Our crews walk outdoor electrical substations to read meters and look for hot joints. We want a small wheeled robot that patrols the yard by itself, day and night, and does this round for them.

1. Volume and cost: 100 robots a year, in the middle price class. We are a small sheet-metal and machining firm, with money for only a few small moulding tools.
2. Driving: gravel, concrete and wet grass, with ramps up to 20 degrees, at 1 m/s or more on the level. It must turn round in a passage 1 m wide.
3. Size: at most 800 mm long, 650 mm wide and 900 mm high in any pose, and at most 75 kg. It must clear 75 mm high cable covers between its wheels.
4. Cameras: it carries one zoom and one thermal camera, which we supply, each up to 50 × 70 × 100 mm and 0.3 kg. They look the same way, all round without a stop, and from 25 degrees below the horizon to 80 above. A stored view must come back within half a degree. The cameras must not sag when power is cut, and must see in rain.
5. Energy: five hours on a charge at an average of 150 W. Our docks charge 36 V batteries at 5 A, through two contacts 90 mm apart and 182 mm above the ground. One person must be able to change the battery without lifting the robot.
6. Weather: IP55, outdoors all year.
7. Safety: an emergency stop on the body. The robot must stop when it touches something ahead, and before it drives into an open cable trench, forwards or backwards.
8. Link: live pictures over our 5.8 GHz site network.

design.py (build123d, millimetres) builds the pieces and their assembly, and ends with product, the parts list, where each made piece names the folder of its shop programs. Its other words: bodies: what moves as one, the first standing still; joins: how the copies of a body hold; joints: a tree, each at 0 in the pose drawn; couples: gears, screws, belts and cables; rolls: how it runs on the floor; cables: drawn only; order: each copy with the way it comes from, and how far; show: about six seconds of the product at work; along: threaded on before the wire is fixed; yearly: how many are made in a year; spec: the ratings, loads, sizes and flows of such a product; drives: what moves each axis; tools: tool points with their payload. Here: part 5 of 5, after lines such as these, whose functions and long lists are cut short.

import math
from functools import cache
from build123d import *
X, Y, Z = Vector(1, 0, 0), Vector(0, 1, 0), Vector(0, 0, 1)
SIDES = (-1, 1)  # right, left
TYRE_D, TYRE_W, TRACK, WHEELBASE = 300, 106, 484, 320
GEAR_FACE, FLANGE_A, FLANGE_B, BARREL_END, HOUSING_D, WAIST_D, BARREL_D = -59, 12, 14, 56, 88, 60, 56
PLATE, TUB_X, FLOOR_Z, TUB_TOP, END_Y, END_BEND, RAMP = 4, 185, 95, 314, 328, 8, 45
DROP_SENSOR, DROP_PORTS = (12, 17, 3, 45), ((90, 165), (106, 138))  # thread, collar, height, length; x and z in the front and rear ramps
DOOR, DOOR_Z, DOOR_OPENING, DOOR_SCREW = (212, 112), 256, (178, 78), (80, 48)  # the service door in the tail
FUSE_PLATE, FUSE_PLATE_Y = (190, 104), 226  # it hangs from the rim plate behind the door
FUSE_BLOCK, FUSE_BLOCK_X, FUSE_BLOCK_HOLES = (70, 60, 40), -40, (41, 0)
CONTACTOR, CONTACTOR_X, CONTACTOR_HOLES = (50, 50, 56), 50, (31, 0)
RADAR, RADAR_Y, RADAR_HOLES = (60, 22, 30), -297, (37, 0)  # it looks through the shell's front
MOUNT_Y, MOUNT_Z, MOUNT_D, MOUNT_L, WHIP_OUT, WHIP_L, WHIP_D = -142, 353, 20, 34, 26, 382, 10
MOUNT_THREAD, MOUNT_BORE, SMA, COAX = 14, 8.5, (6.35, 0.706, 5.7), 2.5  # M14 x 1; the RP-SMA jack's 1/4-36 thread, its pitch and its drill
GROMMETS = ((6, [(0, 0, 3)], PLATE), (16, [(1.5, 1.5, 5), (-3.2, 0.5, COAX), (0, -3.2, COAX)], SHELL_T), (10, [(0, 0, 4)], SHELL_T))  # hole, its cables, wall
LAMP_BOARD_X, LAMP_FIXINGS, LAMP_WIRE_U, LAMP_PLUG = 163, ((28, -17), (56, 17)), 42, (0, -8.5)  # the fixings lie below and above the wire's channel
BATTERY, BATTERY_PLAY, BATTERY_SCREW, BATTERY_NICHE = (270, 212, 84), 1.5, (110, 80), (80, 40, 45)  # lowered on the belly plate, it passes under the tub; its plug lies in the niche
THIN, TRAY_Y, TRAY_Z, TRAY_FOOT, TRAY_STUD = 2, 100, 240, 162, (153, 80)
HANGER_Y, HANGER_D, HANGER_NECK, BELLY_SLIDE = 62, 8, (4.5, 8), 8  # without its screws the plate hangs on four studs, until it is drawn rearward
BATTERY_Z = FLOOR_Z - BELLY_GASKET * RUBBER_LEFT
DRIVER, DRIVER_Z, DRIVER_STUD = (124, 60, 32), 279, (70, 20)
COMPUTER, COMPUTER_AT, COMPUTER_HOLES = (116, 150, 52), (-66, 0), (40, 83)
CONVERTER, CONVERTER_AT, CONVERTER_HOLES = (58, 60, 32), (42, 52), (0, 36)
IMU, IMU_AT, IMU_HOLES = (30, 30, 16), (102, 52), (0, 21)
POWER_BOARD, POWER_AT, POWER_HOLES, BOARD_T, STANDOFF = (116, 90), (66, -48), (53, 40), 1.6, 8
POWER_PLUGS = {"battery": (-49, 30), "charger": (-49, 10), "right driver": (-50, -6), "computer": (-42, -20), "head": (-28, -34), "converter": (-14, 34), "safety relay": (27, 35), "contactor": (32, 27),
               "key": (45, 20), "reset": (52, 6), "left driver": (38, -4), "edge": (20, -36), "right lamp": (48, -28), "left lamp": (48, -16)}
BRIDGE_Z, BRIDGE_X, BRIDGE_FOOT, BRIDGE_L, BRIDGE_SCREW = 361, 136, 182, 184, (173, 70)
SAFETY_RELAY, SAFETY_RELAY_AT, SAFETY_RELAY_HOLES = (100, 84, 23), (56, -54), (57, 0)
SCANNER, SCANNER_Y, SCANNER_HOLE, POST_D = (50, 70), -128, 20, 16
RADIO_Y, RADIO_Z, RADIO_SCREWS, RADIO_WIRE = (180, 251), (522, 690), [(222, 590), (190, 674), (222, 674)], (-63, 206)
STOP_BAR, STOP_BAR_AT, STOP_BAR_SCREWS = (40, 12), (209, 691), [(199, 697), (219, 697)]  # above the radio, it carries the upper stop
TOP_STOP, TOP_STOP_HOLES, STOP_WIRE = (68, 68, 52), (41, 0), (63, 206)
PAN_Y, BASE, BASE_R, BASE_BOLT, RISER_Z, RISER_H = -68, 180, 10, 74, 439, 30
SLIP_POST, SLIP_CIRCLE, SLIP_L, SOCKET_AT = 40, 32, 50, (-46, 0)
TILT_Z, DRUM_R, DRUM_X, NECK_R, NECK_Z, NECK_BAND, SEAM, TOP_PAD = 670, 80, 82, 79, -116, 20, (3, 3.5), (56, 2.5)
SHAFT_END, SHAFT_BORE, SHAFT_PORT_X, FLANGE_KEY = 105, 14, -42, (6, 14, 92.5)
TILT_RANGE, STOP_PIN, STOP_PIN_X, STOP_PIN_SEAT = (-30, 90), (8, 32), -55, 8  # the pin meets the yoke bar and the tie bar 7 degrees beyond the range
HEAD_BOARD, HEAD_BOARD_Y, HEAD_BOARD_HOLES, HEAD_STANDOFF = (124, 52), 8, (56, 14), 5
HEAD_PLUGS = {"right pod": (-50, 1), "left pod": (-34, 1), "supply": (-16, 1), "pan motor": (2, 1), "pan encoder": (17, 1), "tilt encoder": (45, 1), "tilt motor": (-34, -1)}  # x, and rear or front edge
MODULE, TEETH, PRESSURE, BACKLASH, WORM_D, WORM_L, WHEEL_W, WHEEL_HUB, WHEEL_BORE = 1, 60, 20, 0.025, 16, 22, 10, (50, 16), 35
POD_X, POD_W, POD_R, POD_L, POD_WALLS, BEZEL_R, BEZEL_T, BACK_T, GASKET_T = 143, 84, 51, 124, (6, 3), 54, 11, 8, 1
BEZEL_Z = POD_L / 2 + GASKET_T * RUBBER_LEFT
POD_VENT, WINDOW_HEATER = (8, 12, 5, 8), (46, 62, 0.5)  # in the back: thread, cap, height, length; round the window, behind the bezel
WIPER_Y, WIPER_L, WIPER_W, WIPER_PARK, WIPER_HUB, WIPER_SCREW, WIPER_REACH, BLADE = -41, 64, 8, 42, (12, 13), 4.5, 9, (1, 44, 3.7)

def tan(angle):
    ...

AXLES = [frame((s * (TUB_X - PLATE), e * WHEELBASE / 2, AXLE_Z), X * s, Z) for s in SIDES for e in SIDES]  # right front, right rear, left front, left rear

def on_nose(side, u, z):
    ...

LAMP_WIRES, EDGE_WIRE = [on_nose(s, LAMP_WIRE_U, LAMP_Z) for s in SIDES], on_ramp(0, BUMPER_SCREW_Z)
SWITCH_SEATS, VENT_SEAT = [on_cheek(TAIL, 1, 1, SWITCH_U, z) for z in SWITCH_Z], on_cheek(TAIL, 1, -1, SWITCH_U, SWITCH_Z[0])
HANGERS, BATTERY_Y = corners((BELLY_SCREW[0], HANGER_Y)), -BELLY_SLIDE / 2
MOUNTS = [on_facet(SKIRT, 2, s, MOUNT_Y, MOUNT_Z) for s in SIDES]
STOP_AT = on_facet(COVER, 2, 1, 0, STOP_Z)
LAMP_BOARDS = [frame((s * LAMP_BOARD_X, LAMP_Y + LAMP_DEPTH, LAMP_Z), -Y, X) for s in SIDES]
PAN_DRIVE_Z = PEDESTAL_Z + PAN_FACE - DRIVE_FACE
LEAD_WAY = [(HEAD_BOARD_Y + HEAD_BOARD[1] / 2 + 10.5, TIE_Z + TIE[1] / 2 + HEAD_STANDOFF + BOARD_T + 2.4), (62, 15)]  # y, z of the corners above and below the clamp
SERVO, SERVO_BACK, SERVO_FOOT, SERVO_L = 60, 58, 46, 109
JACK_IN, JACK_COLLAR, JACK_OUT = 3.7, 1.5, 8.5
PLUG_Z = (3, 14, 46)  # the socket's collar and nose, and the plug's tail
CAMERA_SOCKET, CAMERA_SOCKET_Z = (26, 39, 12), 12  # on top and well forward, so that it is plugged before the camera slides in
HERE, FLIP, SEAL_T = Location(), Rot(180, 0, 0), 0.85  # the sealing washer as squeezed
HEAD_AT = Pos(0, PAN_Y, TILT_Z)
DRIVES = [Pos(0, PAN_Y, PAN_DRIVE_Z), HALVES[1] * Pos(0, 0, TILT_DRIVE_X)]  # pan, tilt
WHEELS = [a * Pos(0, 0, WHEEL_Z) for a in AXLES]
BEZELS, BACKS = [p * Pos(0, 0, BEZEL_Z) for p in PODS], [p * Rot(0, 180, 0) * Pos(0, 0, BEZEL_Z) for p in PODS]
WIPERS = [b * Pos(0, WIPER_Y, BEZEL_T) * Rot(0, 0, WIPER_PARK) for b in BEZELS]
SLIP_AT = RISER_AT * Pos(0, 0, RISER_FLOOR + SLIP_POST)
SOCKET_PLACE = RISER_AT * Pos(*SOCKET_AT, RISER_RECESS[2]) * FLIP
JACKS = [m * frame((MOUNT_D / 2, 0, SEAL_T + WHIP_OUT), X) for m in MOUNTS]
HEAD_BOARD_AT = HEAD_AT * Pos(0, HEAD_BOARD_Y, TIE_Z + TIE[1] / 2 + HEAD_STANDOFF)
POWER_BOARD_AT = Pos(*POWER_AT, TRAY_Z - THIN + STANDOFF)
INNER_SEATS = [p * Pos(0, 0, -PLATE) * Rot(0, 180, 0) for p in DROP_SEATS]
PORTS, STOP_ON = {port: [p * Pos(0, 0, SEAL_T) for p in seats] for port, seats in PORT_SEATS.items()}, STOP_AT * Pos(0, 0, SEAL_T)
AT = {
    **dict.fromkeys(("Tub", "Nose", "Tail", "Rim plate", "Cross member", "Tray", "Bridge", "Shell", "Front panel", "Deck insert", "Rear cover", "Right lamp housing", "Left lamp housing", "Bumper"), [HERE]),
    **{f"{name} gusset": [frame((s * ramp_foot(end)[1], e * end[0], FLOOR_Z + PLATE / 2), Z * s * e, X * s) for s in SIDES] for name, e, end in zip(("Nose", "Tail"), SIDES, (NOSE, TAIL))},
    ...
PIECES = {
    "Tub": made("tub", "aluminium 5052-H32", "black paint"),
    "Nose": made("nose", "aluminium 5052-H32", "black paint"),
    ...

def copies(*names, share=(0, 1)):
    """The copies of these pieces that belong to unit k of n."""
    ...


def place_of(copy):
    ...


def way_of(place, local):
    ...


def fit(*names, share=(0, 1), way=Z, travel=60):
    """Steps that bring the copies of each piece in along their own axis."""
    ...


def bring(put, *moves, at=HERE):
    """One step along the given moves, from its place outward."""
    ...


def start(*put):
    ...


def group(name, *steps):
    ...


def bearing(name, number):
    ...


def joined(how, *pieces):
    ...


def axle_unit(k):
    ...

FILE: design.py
def wheel(k):
    n, a, share = k + 1, AXLES[k], (k, 4)
    return [
        group(f"wheel {n}", start(f"Hub-{n}"), bring([f"Rim half-{2 * n - 1}"], Z * -80, at=a), *fit("Tyre", share=share, way=-Z, travel=120), bring([f"Rim half-{2 * n}"], Z * -80, at=a), *fit("Wheel bolt", share=share),
              bring([f"Tyre valve-{n}"], Y * -24, Z * 60, at=a)),
        *fit("Hub key", share=share, travel=10), bring([f"@wheel {n}"], Z * 120, at=a), *fit("Axle washer", "Axle screw", "Wheel ring", "Hubcap", share=share)]


def worm_unit(k):
    n, d, share = k + 1, DRIVES[k], (k, 2)
    return group(f"worm drive {n}", start(f"Worm block-{n}"), bring(bearing("Worm bearing", 2 * n - 1), X * 70, at=d), *fit("Worm", share=share, travel=70), bring(bearing("Worm bearing", 2 * n), X * 40, at=d),
                 *fit("Worm shim", "Motor plate", "Plate screw", share=share), bring(copies("Stepper", "Stepper shaft", share=share), X * -70, at=d),
                 *fit("Stepper screw", "Worm pulley", "Motor pulley", "Worm pulley screw", "Motor pulley screw", share=share, travel=25), {"put": [f"Belt-{n}"], "in_place": "wound"})  # the belt is looped on with the motor slack


def pod(k):
    """The empty tube goes onto the shaft, whose leads lie ready; the wiper and the camera are plugged on their loops before they slide in."""
    n, share = k + 1, (k, 2)
    return [
        group(f"camera {n}", start(f"Sled-{n}"), bring([("Zoom camera-1", "Thermal camera-1")[k]], Z * 60), *fit("Camera screw", share=share), *fit("Pod back", "Sled screw", "Pod vent seal", "Pod vent", share=share)),
        group(f"bezel {n}", start(f"Bezel-{n}"), bring([("Glass window-1", "Germanium window-1")[k]], Y * -20), *fit("Window heater", share=share), *fit("Wiper seal", share=share, way=-Z),
              bring(copies("Wiper motor", "Wiper shaft", share=share), Y * 40), *fit("Wiper screw", share=share)),
        group(f"blade {n}", start(f"Blade carrier-{n}"), bring([f"Wiper blade-{n}"], Y * 20)),
        group(f"wiper {n}", start(f"Wiper arm-{n}"), *fit("Wiper insert", share=share, travel=20), bring([f"Blade spring-{n}"], Y * 20), bring([f"@blade {n}"], Y * 20), *fit("Blade pin", share=share, travel=20)),
        group(f"flange {n}", start(f"Pod flange-{n}"), *fit("Pod seal", share=share, travel=20)),
        group(f"tube {n}", start(f"Pod tube-{n}"), bring([f"@flange {n}"], X * SIDES[k] * -60), *fit("Flange screw", share=share)),
        *fit("Flange key", share=share, travel=10), bring([f"@tube {n}"], X * SIDES[k] * 60), *fit("Flange set screw", share=share, travel=25), *fit("Pod gasket", share=share),
        bring([f"@bezel {n}"], Y * -60), *fit("Bezel screw", share=share), bring([f"@camera {n}"], Y * 150), *fit("Back screw", share=share),
        bring([f"@wiper {n}"], Y * -30), *fit("Wiper set screw", share=share, travel=20),
        *fit("Shade bar", share=share, way=X), bring([f"Shade-{n}"], Z * 120), *fit("Shade screw", share=share)]


def lamp(k):
    side, share = ("Right", "Left")[k], (k, 2)
    return [group(f"{side} lamp", start(f"{side} lamp housing-1"), *fit("Lamp insert", "Lamp board", "Lamp board screw", "Lamp lens", share=share)),
            bring([f"@{side} lamp"], Z * 80, at=on_nose(SIDES[k], 0, 0)), *fit("Lamp screw", share=share, travel=110)]


# Every screw without a nylon nut, but for the door's and the belly's, is set in medium threadlocker; the worms run in grease.
# Where a screw's clearance hole leads through a weather wall, a bonded seal or sealant lies under its head.
ORDER = [
    start("Tub-1"), *fit("Tray stud", "Driver stud", way=-Z, travel=30), *fit("Belly nut", "Belly hanger", travel=30),
    bring(["Nose-1"], Y * -150), group("tail", start("Tail-1"), *fit("Door nut", travel=20)), bring(["@tail"], Y * 150), bring(copies("Nose gusset", "Tail gusset"), Z * -20),
    group("fuse plate", start("Fuse plate-1"), *fit("Fuse plate nut")), group("rim", start("Rim plate-1"), *fit("Bridge nut", "Radar nut"), bring(["@fuse plate"], Z * -40)), bring(["@rim"], Z * 130),
    group("cross member", start("Cross member-1"), *fit("Foot nut")), bring(["@cross member"], Z * 40),
    *fit("Grommet", travel=20), *fit("Sensor wedge", share=(0, 2), travel=15),
    *[bring([wedge], Vector(way_of(seat, Z * 15)), Y * -seat.position.Y) for wedge, seat in zip(copies("Sensor wedge", share=(1, 2)), INNER_SEATS)],
    *fit("Drop sensor seal", "Drop sensor", "Drop sensor nut", travel=50), *fit("Hull vent seal", "Hull vent", "Hull vent nut", travel=20),
    group("bumper", start("Bumper-1"), *fit("Bumper insert", "Safety edge")), bring(["@bumper"], Y * -120), *fit("Bumper screw", travel=25), *lamp(0), *lamp(1), *fit("Radar", "Radar screw"),
    *fit("Sonar seal", "Contact seal"), *[bring([f"Switch seal-{k + 1}"], Z * 30, at=seat) for k, seat in enumerate(SWITCH_SEATS)], *fit("Sonar", "Charging contact", "Key switch", "Reset button"),
    *fit("Sonar nut", "Contact nut", travel=45), *[bring([f"Switch nut-{k + 1}"], Z * -48, at=seat) for k, seat in enumerate(SWITCH_SEATS)],
    *[step for k in (1, 3, 0, 2) for step in axle_unit(k)],
    *fit("Fuse block", "Contactor", "Fuse plate screw", travel=120), *fit("Door gasket", "Door", "Door screw", travel=30),
    group("tray", start("Tray-1"), *fit("Tray clinch nut"), *fit("Board standoff", way=-Z)), bring(["@tray"], Z * 260), *fit("Tray washer", "Tray nut", travel=230),
    *[bring([f"Servo driver-{k + 1}"], X * s * -20, Z * 120) for k, s in enumerate(SIDES)], *fit("Driver washer", "Driver nut", travel=20),
    *fit("Computer", "Converter", "Inertial unit", "Tray screw", "Power board", "Power board screw", travel=100),
    group("bridge", start("Bridge-1"), *fit("Relay nut", "Post", "Post screw", "Scanner", "Scanner screw", "Safety relay", "Relay screw")), bring(["@bridge"], Z * 60), *fit("Bridge washer", "Bridge screw"),
    *fit("Foot bar", "Foot bolt"), *[bring([f"Upright-{k + 1}"], X * s * 20, Z * 20) for k, s in enumerate(SIDES)], *fit("Upright screw", travel=30), *fit("Shell gasket", travel=450),
    group("shell blocks", start("Shell-1"), *fit("Shell block", way=-Z), *fit("Shell insert")),
    group("insert", start("Deck insert-1"), *fit("Scan window", way=-Z, travel=10)),
    group("rear cover", start("Rear cover-1"), *fit("Cover insert", "Cover grommet", "Stop grommet"), *fit("Upright seal", way=-Z), bring(["Switch seal-3"], Z * 20, at=STOP_AT), bring(["Stop button-1", "Stop button head-1"], Z * 60, at=STOP_AT), bring(["Switch nut-3"], Z * -48, at=STOP_AT)),
    group("shell", start("@shell blocks"), bring(["@insert"], Z * 60), bring(["Front panel-1"], Vector(0, -40, 40)), bring(["@rear cover"], Z * 80), *fit("Cover screw", "Mount seal", "Antenna mount"), *fit("Mount nut", "Antenna jack", travel=30),
          *[bring(copies("Antenna base", "Whip", share=(k, 2)), Y * 30) for k in range(2)]),
    bring(["@shell"], Z * 450), *fit("Shell screw", travel=40), bring(["Radio-1"], Y * 120), *fit("Radio screw"),  # the stop's and the radio's leads are plugged with the shell still above the uprights
    group("top stop", start("Stop bar-1"), bring(["Top stop-1", "Top stop head-1"], Z * 60), *fit("Top stop screw")), bring(["@top stop"], Z * 120), *fit("Stop bar screw"),
    group("riser", start("Riser-1"), *fit("Head socket", "Socket nut", "Slip ring post"), bring(["Slip ring-1", "Slip ring rotor-1"], Z * 30), *fit("Slip ring screw", travel=80), *fit("Base gasket", "Base spacer", travel=90)),
    worm_unit(0), worm_unit(1),
    group("cross shaft", start("Cross shaft-1"), *fit("Encoder ring", share=(1, 2), way=-Z, travel=170), *fit("Wheel key", share=(1, 2), travel=10), *fit("Worm wheel", "Lock nut", share=(1, 2), way=-Z, travel=160)),
    group("neck floor", start("Neck floor-1"), *fit("Neck seal", way=-Z, travel=20)),
    group("left half", start("Left head half-1"), bring(bearing("Tilt bearing", 2), X * -90), bring(["Encoder reader-2"], X * -70), bring(["Tilt dowel-1"], X * 40), *fit("Tilt screw seal", "Tilt drive screw", share=(0, 2), travel=40),
          bring(["@cross shaft"], X * -130), bring(["@worm drive 2"], Y * 2.8, Z * -100, at=DRIVES[1]), bring(["Tilt dowel-2", "Tilt eccentric-1"], X * 40), *fit("Tilt screw seal", "Tilt drive screw", share=(1, 2), travel=40), *fit("Stop pin", travel=20)),
    group("right half", start("Right head half-1"), bring(bearing("Tilt bearing", 1), X * 90), *fit("Crest plug", travel=20)),
    group("head board", start("Tie bar-1"), *fit("Lead clamp", way=-Z), *fit("Clamp screw", "Head board post", "Head board", "Head board screw")),
    group("head", start("Pedestal-1"), bring(bearing("Pan bearing", 1), Z * 70), *fit("Pan spacer", "Spindle spacer"), bring(bearing("Pan bearing", 2), Z * 50), *fit("Pan circlip", "Pan seal"), *fit("Spindle", travel=110),
          bring(["Encoder reader-1"], Z * -90), bring(["Pan dowel-1"], Z * 30), *fit("Pan screw seal", "Pan drive screw", share=(0, 2), travel=30), bring(["Encoder ring-1"], Z * -90), bring(["Wheel key-1"], X * 6, Z * -70), bring(["Worm wheel-1"], Z * -80), bring(["Lock nut-1"], Z * -70),
          bring(["@worm drive 1"], Y * 2.8, Z * -100), bring(["Pan dowel-2", "Pan eccentric-1"], Z * 30), *fit("Pan screw seal", "Pan drive screw", share=(1, 2), travel=30),
          bring(["@riser"], Z * -100), *fit("Riser screw"), bring(["@neck floor"], Z * 60), *fit("Yoke bar", "Yoke screw"),  # while the head is open, the slip ring's leads are drawn up the spindle, and the pods' leads out along the shaft
          bring(["@left half"], X * 200), bring(["@head board"], X * -160), bring(["@right half"], X * -130), *fit("Bar screw seal", "Bar screw", "Seam nut", "Seam screw", "Tilt seal"), *pod(0), *pod(1), *fit("Head plug", travel=20)),
    *fit("Deck gasket", travel=20), bring(["@head"], Z * 60),  # the plug is screwed on above the deck, and its loop sinks back; with the head turned by 45 degrees a straight driver reaches the bolts
    *[bring([bolt], Z * 60, Y * math.copysign(45, place_of(bolt).position.Y - PAN_Y), X * math.copysign(160, place_of(bolt).position.X)) for bolt in copies("Head bolt")],
    group("battery", start("Belly plate-1"), *fit("Drain valve", "Belly gasket", "Battery", "Battery screw")),
    bring(["@battery"], Z * -2, Y * BELLY_SLIDE, Z * (2 + PLATE + 3 - BATTERY_Z), Y * 500), *fit("Belly screw", travel=30),
    *[step for k in range(4) for step in wheel(k)],
]

WHEEL_NAMES = ("right front wheel", "right rear wheel", "left front wheel", "left rear wheel")
AXES, WIPER_NAMES = ("pan", "tilt"), ("right wiper", "left wiper")
ON_SHAFT = ("Encoder ring", "Wheel key", "Worm wheel", "Lock nut")
BODIES = {
    "chassis": ["Tub-1"],
    **{name: copies("Axle", "Wheel bearing inner", "Axle spacer", "Axle circlip", "Coupling key", "Hub key", "Coupling", "Reducer shaft", "Hub", "Rim half", "Tyre", "Tyre valve", "Wheel bolt", "Axle washer", "Axle screw", "Wheel ring", "Hubcap", share=(k, 4)) for k, name in enumerate(WHEEL_NAMES)},
    "head": copies("Spindle", "Neck floor", "Neck seal", "Pan bearing inner", "Spindle spacer", "Slip ring rotor", "Yoke bar", "Yoke screw", "Tie bar", "Lead clamp", "Clamp screw", "Head board post", "Head board", "Head board screw", "Right head half", "Left head half", "Bar screw", "Bar screw seal", "Seam screw", "Seam nut", "Crest plug", "Tilt bearing outer", "Tilt seal", "Tilt drive screw", "Tilt screw seal", "Tilt dowel", "Tilt eccentric")
    + copies(*ON_SHAFT, share=(0, 2)) + copies("Encoder reader", "Worm block", "Worm bearing outer", "Worm shim", "Motor plate", "Plate screw", "Stepper", "Stepper screw", "Belt", share=(1, 2)),
    "pods": copies("Cross shaft", "Stop pin", "Tilt bearing inner", "Flange key", "Pod flange", "Pod seal", "Flange screw", "Flange set screw", "Pod tube", "Pod gasket", "Bezel", "Bezel screw", "Glass window", "Germanium window", "Window heater", "Pod back", "Pod vent", "Pod vent seal", "Back screw", "Sled", "Sled screw",
                   "Zoom camera", "Thermal camera", "Camera screw", "Wiper motor", "Wiper seal", "Wiper screw", "Shade", "Shade bar", "Shade screw") + copies(*ON_SHAFT, share=(1, 2)),
    **{f"{axis} worm": copies("Worm", "Worm bearing inner", "Worm pulley", "Worm pulley screw", share=(k, 2)) for k, axis in enumerate(AXES)},
    **{f"{axis} motor": copies("Stepper shaft", "Motor pulley", "Motor pulley screw", share=(k, 2)) for k, axis in enumerate(AXES)},
    **{name: copies("Wiper shaft", "Wiper arm", "Wiper insert", "Wiper set screw", "Wiper blade", "Blade carrier", "Blade spring", "Blade pin", share=(k, 2)) for k, name in enumerate(WIPER_NAMES)},
}


def hinge(name, on, place, axis=None, moves=None, **more):
    return {"name": name, "type": "hinge", "on": on, "moves": moves or name, "at": tuple(place.position), "axis": tuple(axis or way_of(place, Z)), **more}


JOINTS = [  # the whips' knuckles, the buttons and the key move inside their bought units, and have no joints here
    *[hinge(name, "chassis", place, tuple(X)) for name, place in zip(WHEEL_NAMES, WHEELS)],
    hinge("pan", "chassis", DRIVES[0], moves="head"),
    hinge("tilt", "head", HEAD_AT, tuple(-X), "pods", range=list(TILT_RANGE)),
    *[hinge(f"{axis} {part}", on, AT[piece][k]) for k, (axis, on) in enumerate(zip(AXES, ("chassis", "head"))) for part, piece in (("worm", "Worm"), ("motor", "Stepper shaft"))],
    *[hinge(name, "pods", place, tuple(Y), range=[0, 2 * WIPER_PARK]) for name, place in zip(WIPER_NAMES, WIPERS)],
]

JOINS = [
    *[[a, b, "weld"] for a, b in (("Nose-1", "Tub-1"), ("Tail-1", "Tub-1"), ("Rim plate-1", "Tub-1"), ("Rim plate-1", "Nose-1"), ("Rim plate-1", "Tail-1"), ("Cross member-1", "Rim plate-1"))],  # TIG
    *joined("weld", ("Fuse plate", "Rim plate"), ("Nose gusset", "Tub"), ("Nose gusset", "Nose"), ("Tail gusset", "Tub"), ("Tail gusset", "Tail")),
    *joined("press", ("Belly hanger", "Tub"), ("Door nut", "Tail"), ("Fuse plate nut", "Fuse plate"), ("Radar nut", "Rim plate"), ("Pan dowel", "Pedestal"), ("Tilt dowel", "Left head half")),
    *joined("press", ("Tray stud", "Tub"), ("Driver stud", "Tub"), ("Belly nut", "Tub"), ("Bridge nut", "Rim plate"), ("Foot nut", "Cross member"), ("Tray clinch nut", "Tray"), ("Board standoff", "Tray")),
    *joined("press", ("Wheel bearing inner", "Axle"), ("Pan bearing inner", "Spindle"), ("Worm bearing inner", "Worm"), ("Tilt bearing inner", "Cross shaft")),  # the wheels' and the tilt's outer rings slide in H7 seats
    *joined("glue", ("Worm bearing outer", "Worm block"), ("Pan bearing outer", "Pedestal")),  # retaining compound
    *joined("press", ("Wheel seal", "Axle housing"), ("Pan seal", "Pedestal"), ("Pod seal", "Pod flange"), ("Slip ring rotor", "Spindle"), ("Cover grommet", "Rear cover"), ("Stop grommet", "Rear cover"), ("Drain valve", "Belly plate")),  # their rubber is sold oversize, and drawn as squeezed
    *[[f"Tilt seal-{k + 1}", f"{side} head half-1", "press"] for k, side in enumerate(("Right", "Left"))],
    *joined("press", ("Bumper insert", "Bumper"), ("Shell insert", "Shell block"), ("Cover insert", "Rear cover"), ("Wiper insert", "Wiper arm")),  # knurled, and melted in
    *[[copy, f"{side} lamp housing-1", "press"] for k, side in enumerate(("Right", "Left")) for copy in copies("Lamp insert", share=(k, 2))],  # knurled, and melted in
    *joined("press", ("Rim half", "Tyre"), ("Tyre valve", "Tyre")),  # air presses the beads onto the rim, and the valve screws onto the tube
    *joined("snap", ("Hubcap", "Hub")),
    *joined("glue", ("Shell block", "Shell"), ("Front panel", "Shell"), ("Deck insert", "Shell"), ("Scan window", "Deck insert"), ("Safety edge", "Bumper"), ("Shell gasket", "Rim plate"), ("Belly gasket", "Belly plate"), ("Upright seal", "Rear cover")),
    *joined("glue", ("Neck floor", "Spindle"), ("Neck seal", "Neck floor"), ("Stop pin", "Cross shaft"), ("Wiper blade", "Blade carrier"), ("Blade pin", "Wiper arm"), ("Window heater", "Bezel")),
    *[[a, b, "glue"] for a, b in (("Lamp lens-1", "Right lamp housing-1"), ("Lamp lens-2", "Left lamp housing-1"), ("Glass window-1", "Bezel-1"), ("Germanium window-1", "Bezel-2"))],
    *joined("glue", ("Right lamp housing", "Nose"), ("Left lamp housing", "Nose"), ("Rear cover", "Shell"), ("Axle housing", "Tub"), ("Right head half", "Left head half"), ("Pod flange", "Pod tube")),  # screws hold these, on a sealant that stays soft
    *joined("glue", ("Reducer screw", "Tub"), ("Bumper screw", "Tub"), ("Battery screw", "Belly plate"), ("Sensor wedge", "Tub")),  # the same sealant under them
    *joined("glue", ("Wiper screw", "Bezel"), ("Sled screw", "Pod back")),  # the same sealant under their heads, and over them until the counterbore is full
    *joined("glue", ("Pan eccentric", "Pedestal"), ("Tilt eccentric", "Left head half")),  # the same sealant keeps them in, and lets a key turn them
    *joined("glue", ("Axle screw", "Axle"), ("Wheel bolt", "Hub"), ("Worm pulley screw", "Worm pulley"), ("Motor pulley screw", "Motor pulley"), ("Flange set screw", "Pod flange"), ("Wiper set screw", "Wiper insert"), ("Crest plug", "Right head half"), ("Antenna jack", "Antenna mount")),  # threadlocker
]


def cable(d, *way, finish="black rubber"):
    """A cable through the given corners, each rounded; a body's name holds for the corners after it."""
    body, points = "chassis", []
    for p in way:
        if isinstance(p, str):
            body = p
        else:
            points.append((body, Vector(p)))
    legs = [b - a for (_, a), (_, b) in zip(points, points[1:])]
    through = [(*points[0], legs[0])]
    for (body, p), a, b in zip(points[1:], legs, legs[1:]):
        reach = 3.6 * d * tan(a.get_angle(b) / 2)
        through += [(body, p - a.normalized() * reach, a), (body, p + b.normalized() * reach, b)]
    through.append((*points[-1], legs[-1]))
    return {"d": d, "finish": finish, "through": [[body, [round(v, 2) for v in p], [round(v, 4) for v in heading.normalized()]] for body, p, heading in through]}


def plug(name, z):
    """The mouth of a plug on the power board, and the corner over it."""
    x, y = (a + b for a, b in zip(POWER_AT, POWER_PLUGS[name]))
    return (x, y, POWER_BOARD_AT.position.Z + BOARD_T + (13 if name == "charger" else 10 if name in ("battery", "converter", "key", "head") else 7)), (x, y, z)


def in_head(*points):
    return [Vector(p) + HEAD_AT.position for p in points]


def in_base(*points):
    return [Vector(p) + Vector(0, PAN_Y) for p in points]


def head_plug(name, out, shift=0):
    x, edge = HEAD_PLUGS[name]
    y, z = HEAD_BOARD_Y + edge * (HEAD_BOARD[1] / 2 - 0.5), HEAD_BOARD_AT.position.Z - TILT_Z + BOARD_T + 2.4
    return in_head((x + shift, y, z), (x + shift, y + edge * out, z))


def off(place, *heights):
    return [(place * Pos(0, 0, z)).position for z in heights]


def to_pod(s, y, z):
    """Through the cross shaft's port and along its bore."""
    return ["pods", *in_head((SHAFT_PORT_X + s * 2.5, 30, z), (SHAFT_PORT_X + s * 2.5, y, z))]


def to_camera(s, z, back, x):
    """From the shaft's end, in a loop behind the camera and over it to its socket."""
    top = CAMERA_SOCKET[1] - 4
    return in_head((s * POD_GAP, 0, z), (s * POD_GAP, back, z), (s * (POD_X - x), back, top), (s * (POD_X - x), -CAMERA_SOCKET_Z, top))


DRIVER_FACE, SERVO_X, SERVO_PLUG_Y = TUB_X - PLATE - DRIVER[2], TUB_X - PLATE + GEAR_FACE - SERVO_BACK, WHEELBASE / 2 - SERVO / 2 - 6
COMPUTER_X, COMPUTER_Y, COMPUTER_TOP = COMPUTER_AT[0] + COMPUTER[0] / 2, COMPUTER[1] / 2, TRAY_Z + COMPUTER[2]
SOCKET_Z, SLIP_Z, ROTOR_Z, POD_GAP = SOCKET_PLACE.position.Z, SLIP_AT.position.Z, SLIP_AT.position.Z + SLIP_L + 10 - TILT_Z, POD_X - 30.5
BATTERY_PLUG, PLUG_TAIL = (BATTERY_Y + (BATTERY[1] - BATTERY_NICHE[1]) / 2, BATTERY_Z + BATTERY[2] - BATTERY_NICHE[2]), SOCKET_Z - PLUG_Z[2]
FUSE_Y, FUSE_LOW, FUSE_SIDE, CONTACTOR_SIDES = FUSE_PLATE_Y + 26, DOOR_Z - FUSE_BLOCK[1] / 2, FUSE_BLOCK_X + FUSE_BLOCK[0] / 2, [CONTACTOR_X + s * CONTACTOR[0] / 2 for s in SIDES]
RELAY_Y, RELAY_Z = SAFETY_RELAY_AT[1] + SAFETY_RELAY[1] / 2, BRIDGE_Z + 11
RADIO_LEADS = [(RADIO_WIRE[0] + x, RADIO_WIRE[1] + y) for x, y, _ in GROMMETS[1][1]]

# Rails:
#   36 V (30 empty, 44 full), 68 A at most: the battery, through its BMS and 80 A fuse, on 10 mm2 to the fuse block behind the door. The BMS tells the computer its charge over CAN.
#   36 V, 32 A at most, to each dual servo driver: a 40 A fuse and one 80 A pole of the contactor, on 6 mm2, and back on 6 mm2 to the fuse block's minus bus.
#     The drivers' signal plugs and CAN are isolated, and carry none of it. Without power the brakes close.
#   36 V behind a 10 A fuse: the power board, on a pair from the fuse block. Through the key at RUN, the converter; behind resettable fuses the precharge, the contactor's coil, the safety edge and both lamps.
#     Charging, 5 A: the contacts, through two ideal diodes in series (0.15 W each), back along the same pair; the computer senses the dock. Below 5 C the BMS first feeds the pack's 60 W heater from them.
#   24 V, 6 A: the converter to the computer, which feeds scanner, radar, drop sensors, sonars, inertial unit and radio; behind 0.5 A the safety relay; and through the power board, socket and slip ring to the head board:
#     0.8 A for its logic, cameras and heaters behind a 1.5 A resettable fuse, and 2.2 A for its motors behind one of 3 A, relay K1 and two ways of the slip ring.
#   12 V, 1.3 A: the head board to both cameras and both window heaters. 5 V, 0.15 A, by a second step-down converter: its controller, the encoders and the potentiometers.
# Stops:
#   Each contact of the lower stop button, in series with one of the upper, is one channel of the safety relay. Its first two outputs are the two safe-torque-off inputs of both drivers, which then close the brakes;
#     the first also holds K1, for the head's motors and the precharge, and the third feeds the contactor's coil.
#   The relay resets as the reset button is let go, and only through the contactor's mirror contact: a stuck button or a welded pole keeps all off.
#     K1 then fills each driver through 22 ohms (2 A, 0.25 s), and the computer closes the contactor once both report their voltage within 4 V of the battery's.
#   The safety edge takes the forward enable from both drivers, which brake but may still reverse. The computer reads both, and slows to 0.15 m/s, or 0.1 down a ramp, within a metre of what radar or scanner find.
#   A drop sensor that loses the ground stops the robot at once: from 1.18 m/s on the level that takes 440, at 1.84 m/s2 after 50 ms, and its spot leads the tyre by 580 (510 in reverse).
#   The drivers brake at 1.84 m/s2, but at 1 down a ramp, where the robot keeps to 0.3 m/s, and speed up at 0.5, so that all four wheels stay down on a 20 degree slope; the peak is for turns and kerbs.
#   The key at PUSH opens the four brakes with all else off, from the battery or from a supply on the charging contacts.
# Drives and inputs:
#   Each wheel's servo (16 A peak) and its brake: one channel of its side's driver, by the thick cable; its encoder by the thin one. Drivers and computer talk CAN.
#   Pan stepper (1.7 A peak, half at rest) and pan encoder: head board U1 and SSI, through the slip ring. Tilt stepper and tilt encoder: U2 and SSI.
#   Wiper motors (0.4 A, at half duty) with their potentiometers: U3 and U4, by the pod leads. Both cameras: Ethernet through the cross shaft and the slip ring to the computer.
#   At the pods' end the leads have plugs of 1.25 pitch, which pass the shaft's port and bore.
# In the tub the leads are tied to stick-on bases, which aren't drawn
CABLES = [
    *[cable(7, (x, *BATTERY_PLUG), (x, BATTERY_PLUG[0], z), (-95, 30, z), (-95, -60, z), (60, -60, z), (60, 50, z - 14), (-25, 125, z - 14), (-25, y, z - 14), (-25, y, FUSE_LOW), finish=colour)
      for x, z, y, colour in ((-13, 211, FUSE_Y - 4, "red plastic"), (-23, 203, FUSE_Y + 5, "black rubber"))],  # their loops follow the battery to the floor
    cable(3, (-34, *BATTERY_PLUG), (-34, BATTERY_PLUG[0], 190), (-110, 45, 190), (-110, -40, 226), (-75, -40, 226), (-75, 112, 226), (-75, 112, 250), (-75, COMPUTER_Y, 250), finish="violet plastic"),
    *[cable(7, (FUSE_SIDE, FUSE_Y, DOOR_Z + 12 * s), (CONTACTOR_SIDES[0], FUSE_Y, DOOR_Z + 12 * s), finish="red plastic") for s in SIDES],
    *[cable(6, (x + 10 * s, FUSE_PLATE_Y + y, DOOR_Z + size[1] / 2), (x + 10 * s, FUSE_PLATE_Y + y, 308), (s * lane, FUSE_PLATE_Y + y, 308), (s * lane, DRIVER[0] / 2, 303), finish=colour)
      for s in SIDES for x, size, y, lane, colour in ((CONTACTOR_X, CONTACTOR, 20, 165, "red plastic"), (FUSE_BLOCK_X, FUSE_BLOCK, 12, 157, "black rubber"))],  # each driver's plus from the contactor, and its return to the minus bus
    *[cable(d, (s * (SERVO_X + x), e * SERVO_PLUG_Y, z), (s * (SERVO_X + x), e * y, z), (s * 163, e * y, z), (s * 163, e * DRIVER[0] / 2, z), finish=colour)
      for s in SIDES for e in SIDES for d, x, y, z, colour in ((6, -9, 100, 266, "orange plastic"), (4, 9, 106, 274, "green plastic"))],
    cable(4, *plug("battery", 274), (-2, 10, 274), (-2, 122, 274), (-12, 122, 200), (-12, FUSE_Y, 200), (-12, FUSE_Y, FUSE_LOW), finish="red plastic"),
    *[cable(3, *[(x + 2 * s, y, z) for x, y, z in plug("charger", 290)], (6 + 2 * s, 10, 290), (6 + 2 * s, 126, 290), (6 + 2 * s, 126, 182), (6 + 2 * s, 240, 182), *off(place, -55, -30), finish=colour)
      for s, place, colour in zip(SIDES, PORTS["contact"], ("black rubber", "red plastic"))],
    cable(4, *plug("right driver", 298), (-DRIVER_FACE, -54, 298)),
    cable(4, *plug("left driver", 272), (DRIVER_FACE, -52, 272)),
    cable(3, *plug("contactor", 296), (102, 200, 296), (102, FUSE_Y, 270), (CONTACTOR_SIDES[1], FUSE_Y, 270)),
    cable(4, *plug("key", 290), *off(AT["Key switch"][0], -54, -45)),
    cable(3, *plug("reset", 292), (121, 150, 292), *off(AT["Reset button"][0], -42, -30), finish="blue plastic"),
    cable(5, *plug("converter", 296), (52, 35, 296), (52, 35, TRAY_Z + CONVERTER[2]), finish="red plastic"),
    cable(5, *plug("safety relay", 320), (95, 48, 320), (95, 48, RELAY_Z), (95, RELAY_Y, RELAY_Z), finish="yellow plastic"),
    cable(4, (50, RELAY_Y, RELAY_Z), (50, 64, RELAY_Z), (160, 64, RELAY_Z), (160, -110, RELAY_Z), (160, -110, 402), (160, 74, 402), (160, 74, 358), (160, 108, 358), (50, 108, 358), (20, 122, 358), (20, 122, 392), (0, 218, 392),
          *off(STOP_ON, -55, -47), finish="yellow plastic"),  # its loop beside the bridge lets the shell rise clear of the uprights
    cable(4, *[(STOP_ON * Pos(7, 0, z)).position for z in (-47, -61)], (*STOP_WIRE, 395), (*STOP_WIRE, 450), (66, 174, 490), (66, 174, 725), (66, STOP_BAR_AT[0], 725), (TOP_STOP[0] / 2, STOP_BAR_AT[0], 725),
          finish="yellow plastic"),  # from the lower stop to the upper, tied to the upright through its holes
    cable(3, *plug("edge", 281), (0, -105, 281), (0, -200, 281), *off(EDGE_WIRE, -40, 7), AT["Safety edge"][0].position, finish="yellow plastic"),
    *[cable(3, *plug(name, z), (114, -112, z), *[(-120, -112, z)] * (s < 0), (s * 120, -195, z), *off(LAMP_WIRES[s > 0], -28, 7.5), (LAMP_BOARDS[s > 0] * Pos(*LAMP_PLUG)).position)
      for s, name, z in zip(SIDES, ("right lamp", "left lamp"), (289, 305))],
    cable(4, *plug("computer", 276), (COMPUTER_X, -64, 276)),
    cable(4, (CONVERTER_AT[0] - CONVERTER[0] / 2, 45, 260), (COMPUTER_X, 45, 260), finish="red plastic"),
    cable(4, *plug("head", 336), (36, 50, 336), (SOCKET_AT[0] + 6, 50, 336), (SOCKET_AT[0] + 6, PAN_Y, 336), (SOCKET_AT[0] + 6, PAN_Y, PLUG_TAIL), finish="red plastic"),  # this and the next lie in loops, so that the plug draws 200 out
    cable(7, (-110, -40, COMPUTER_TOP), (-110, -40, 324), (-110, 70, 324), (SOCKET_AT[0] - 3, 70, 324), (SOCKET_AT[0] - 3, PAN_Y, 324), (SOCKET_AT[0] - 3, PAN_Y, PLUG_TAIL), finish="grey plastic"),

    cable(4, (SOCKET_AT[0] + 16, PAN_Y - 3, COMPUTER_TOP), (SOCKET_AT[0] + 16, PAN_Y - 3, 315), (SOCKET_AT[0] + 4, PAN_Y - 12, 340), (SOCKET_AT[0] + 4, PAN_Y - 12, 380), (0, PAN_Y - 12, 380), (0, SCANNER_Y + SCANNER[0] / 2, 380), finish="blue plastic"),
    cable(4, (COMPUTER_AT[0] - COMPUTER[0] / 2, 30, 280), (-DRIVER_FACE, 30, 280), finish="violet plastic"),
    cable(4, (COMPUTER_X, 15, 282), (DRIVER_FACE, 15, 282), finish="violet plastic"),
    cable(3, (*IMU_AT, TRAY_Z + IMU[2]), (*IMU_AT, 282), (COMPUTER_X, IMU_AT[1], 282), finish="grey plastic"),
    cable(4, (0, RADAR_Y + RADAR[1] / 2, 333), (0, -255, 333), (-18, -215, 272), (-18, -COMPUTER_Y, 272), finish="violet plastic"),
    *[cable(3, *off(place, -DROP_SENSOR[3], -60), (s * 20, -215, 200), (s * 20, -125, 200), (-20 + 6 * s, -112, 256), (-20 + 6 * s, -COMPUTER_Y, 256), finish="grey plastic") for s, place in zip(SIDES, AT["Drop sensor"][:2])],
    *[cable(3, *off(place, -DROP_SENSOR[3], -60), (s * 20, 215, z), (s * 20, 120, z), (x, 120, z), (x, 120, 256), (x, COMPUTER_Y, 256), finish="grey plastic")
      for s, place, x, z in zip(SIDES, AT["Drop sensor"][2:], (-48, -56), (160, 152))],
    *[cable(4, *off(place, -40, -75), (s * 20, 205, 172), (s * 20, 110, 172), (-22 + 6 * s, 110, 262), (-22 + 6 * s, COMPUTER_Y, 262), finish="grey plastic") for s, place in zip(SIDES, PORTS["sonar"])],
    cable(5, (-110, COMPUTER_Y, 286), (-110, 112, 286), (-145, 112, 332), (-145, 50, 332), (-164, -110, 334), (-164, -110, 390), (-168, 55, 390), (-168, 55, 353), (-168, 108, 353), (-80, 108, 353), (-40, 121, 353), (-40, 121, 390),
          (*RADIO_LEADS[0], 390), (*RADIO_LEADS[0], RADIO_Z[0])),  # the radio's lead has a like loop
    *[cable(COAX, (x, y, RADIO_Z[0]), (x, y, 400), (x, 124, 400), (x, 124, 345), (x, 90 + 8 * s, 345), (s * 170, 90 + 8 * s, 345), *[(place * Pos(0, 0, z)).position + Y * -2.7 for z in (-34, SEAL_T + WHIP_OUT)], *off(jack, -JACK_IN))
      for s, place, jack, (x, y) in zip(SIDES, MOUNTS, JACKS, RADIO_LEADS[1:])],
    cable(4.5, *in_base((*SOCKET_AT, SOCKET_Z + 13), (*SOCKET_AT, 471.5), (0, 0, 471.5), (0, 0, SLIP_Z)), finish="grey plastic"),
    cable(3, *in_base((-9.5, 42, 453.5), (-28, 42, 453.5), (-28, -6, 456), (-3, -6, 456), (-3, -6, SLIP_Z))),
    cable(3, *in_base((8, -42, PAN_DRIVE_Z + 10), (8, -42, 462), (7, -4, 462), (7, -4, SLIP_Z))),
    *[cable(3, "head", *in_head((x, 4, ROTOR_Z), (x, 4, -26), (HEAD_PLUGS[name][0], 47, -26)), *head_plug(name, 13.5)[::-1]) for name, x in (("supply", 0), ("pan motor", 3.2), ("pan encoder", 6.4))],
    cable(3, "head", *head_plug("tilt encoder", 12), *in_head((46, 45.5, 14))),
    cable(3, "head", *head_plug("tilt motor", 16), *in_head((-48, -40, 28), (-48, -42, -5), (-35.4, -42, -5))),
    *[cable(3, "head", *in_head((-5.5 + 1.7 * s, 0, ROTOR_Z), (-5.5 + 1.7 * s, 0, -30), (-22 + 5 * s, 52 - 2 * s, -31)), *to_pod(s, 0, -3), *to_camera(s, -3, 52, 2), finish="blue plastic") for s in SIDES],
    *[cable(2.5, "head", *head_plug(name, 11, 2), *in_head((HEAD_PLUGS[name][0] + 2, *LEAD_WAY[1]), (HEAD_PLUGS[name][0] + 2, 60, -22)), *to_pod(s, 0, 3.4), *to_camera(s, 3.4, 44, 9))
      for s, name in zip(SIDES, ("right pod", "left pod"))],
    *[cable(2, "head", *head_plug(name, 11, -2), *in_head((HEAD_PLUGS[name][0] - 2, *LEAD_WAY[1]), (HEAD_PLUGS[name][0] - 2, 60, -22)), *to_pod(s, -2, 0),
            *in_head((s * 114, -2, 0), (s * 115, -53, -8), (s * 121, -53, -32), (s * 128, -53, -40), (s * (POD_X - 9), -53, -40))) for s, name in zip(SIDES, ("right pod", "left pod"))],
    *[cable(1, "pods", *in_head((s * (POD_X - 8), y, WIPER_Y + 3), (s * (POD_X - x), y, -25), (s * (POD_X - x), WINDOW_HEATER[2] - BEZEL_Z, -25)), finish=colour)
      for s in SIDES for x, y, colour in ((8, -55, "red plastic"), (12, -52, "black rubber"))],  # each heater shares the plug of its wiper's lead
]

product = {
    "name": "Substation inspection robot",
    "yearly": 100,
    "pieces": PIECES,
    "bodies": BODIES,
    "joins": JOINS,
    "joints": JOINTS,
    "couples": [couple for k, axis in enumerate(AXES) for couple in (
        {"follows": f"{axis} worm", "drive": axis, "ratio": TEETH * (1, -1)[k], "between": [f"Worm-{k + 1}", f"Worm wheel-{k + 1}"]},
        {"follows": f"{axis} motor", "drive": f"{axis} worm", "between": [f"Motor pulley-{k + 1}", f"Worm pulley-{k + 1}"], "belt": f"Belt-{k + 1}"})],
    "drives": [  # wheel: 0.64 N m x 40 x 0.9; pan and tilt: 0.12 N m at 1200 rpm, 0.3 when slow, x 120 x 0.4, and the worm holds without power
        *[{"joint": name, "by": [f"Reducer-{k + 1}", f"Reducer shaft-{k + 1}"], "rated": 22, "peak": 50, "speed": 450, "brake": True} for k, name in enumerate(WHEEL_NAMES)],
        *[{"joint": axis, "by": [f"Stepper-{k + 1}", f"Stepper shaft-{k + 1}"], "rated": 5, "peak": 10, "speed": (60, 30)[k]} for k, axis in enumerate(AXES)],
        *[{"joint": name, "by": [f"Wiper motor-{k + 1}", f"Wiper shaft-{k + 1}"], "rated": 0.15, "peak": 0.4, "speed": 180} for k, name in enumerate(WIPER_NAMES)]],
    "tools": [{"on": f"Bezel-{k + 1}", "at": tuple((b * Pos(0, 0, BEZEL_T)).position), "payload_kg": 0.3} for k, b in enumerate(BEZELS)],
    "rolls": {"along": [0, -1, 0], "wheels": [[name, f"Tyre-{k + 1}"] for k, name in enumerate(WHEEL_NAMES)]},
    "cables": CABLES,
    "order": ORDER,
    "show": [
        {"move": {"roll": 450}, "seconds": 1.5},
        {"move": {"pan": -60, "tilt": 50}, "seconds": 1.7},
        {"move": dict.fromkeys(WIPER_NAMES, 2 * WIPER_PARK), "seconds": 0.5},
        {"move": dict.fromkeys(WIPER_NAMES, 0), "seconds": 0.5},
        {"move": {"pan": 60, "tilt": -15}, "seconds": 2.2},
        {"move": {"roll": 0, "pan": 0, "tilt": 0}, "seconds": 1.5}],
    "spec": {"grams": 68000, "volts": 36, "watts": 150, "ip": 55, "run_hours": 5,
             "hot": dict.fromkeys(copies("Window heater"), 40),
             "loads": [*[{"joint": name, "newton_metres": 50} for name in WHEEL_NAMES], *[{"joint": axis, "newton_metres": 10} for axis in AXES]]},
}
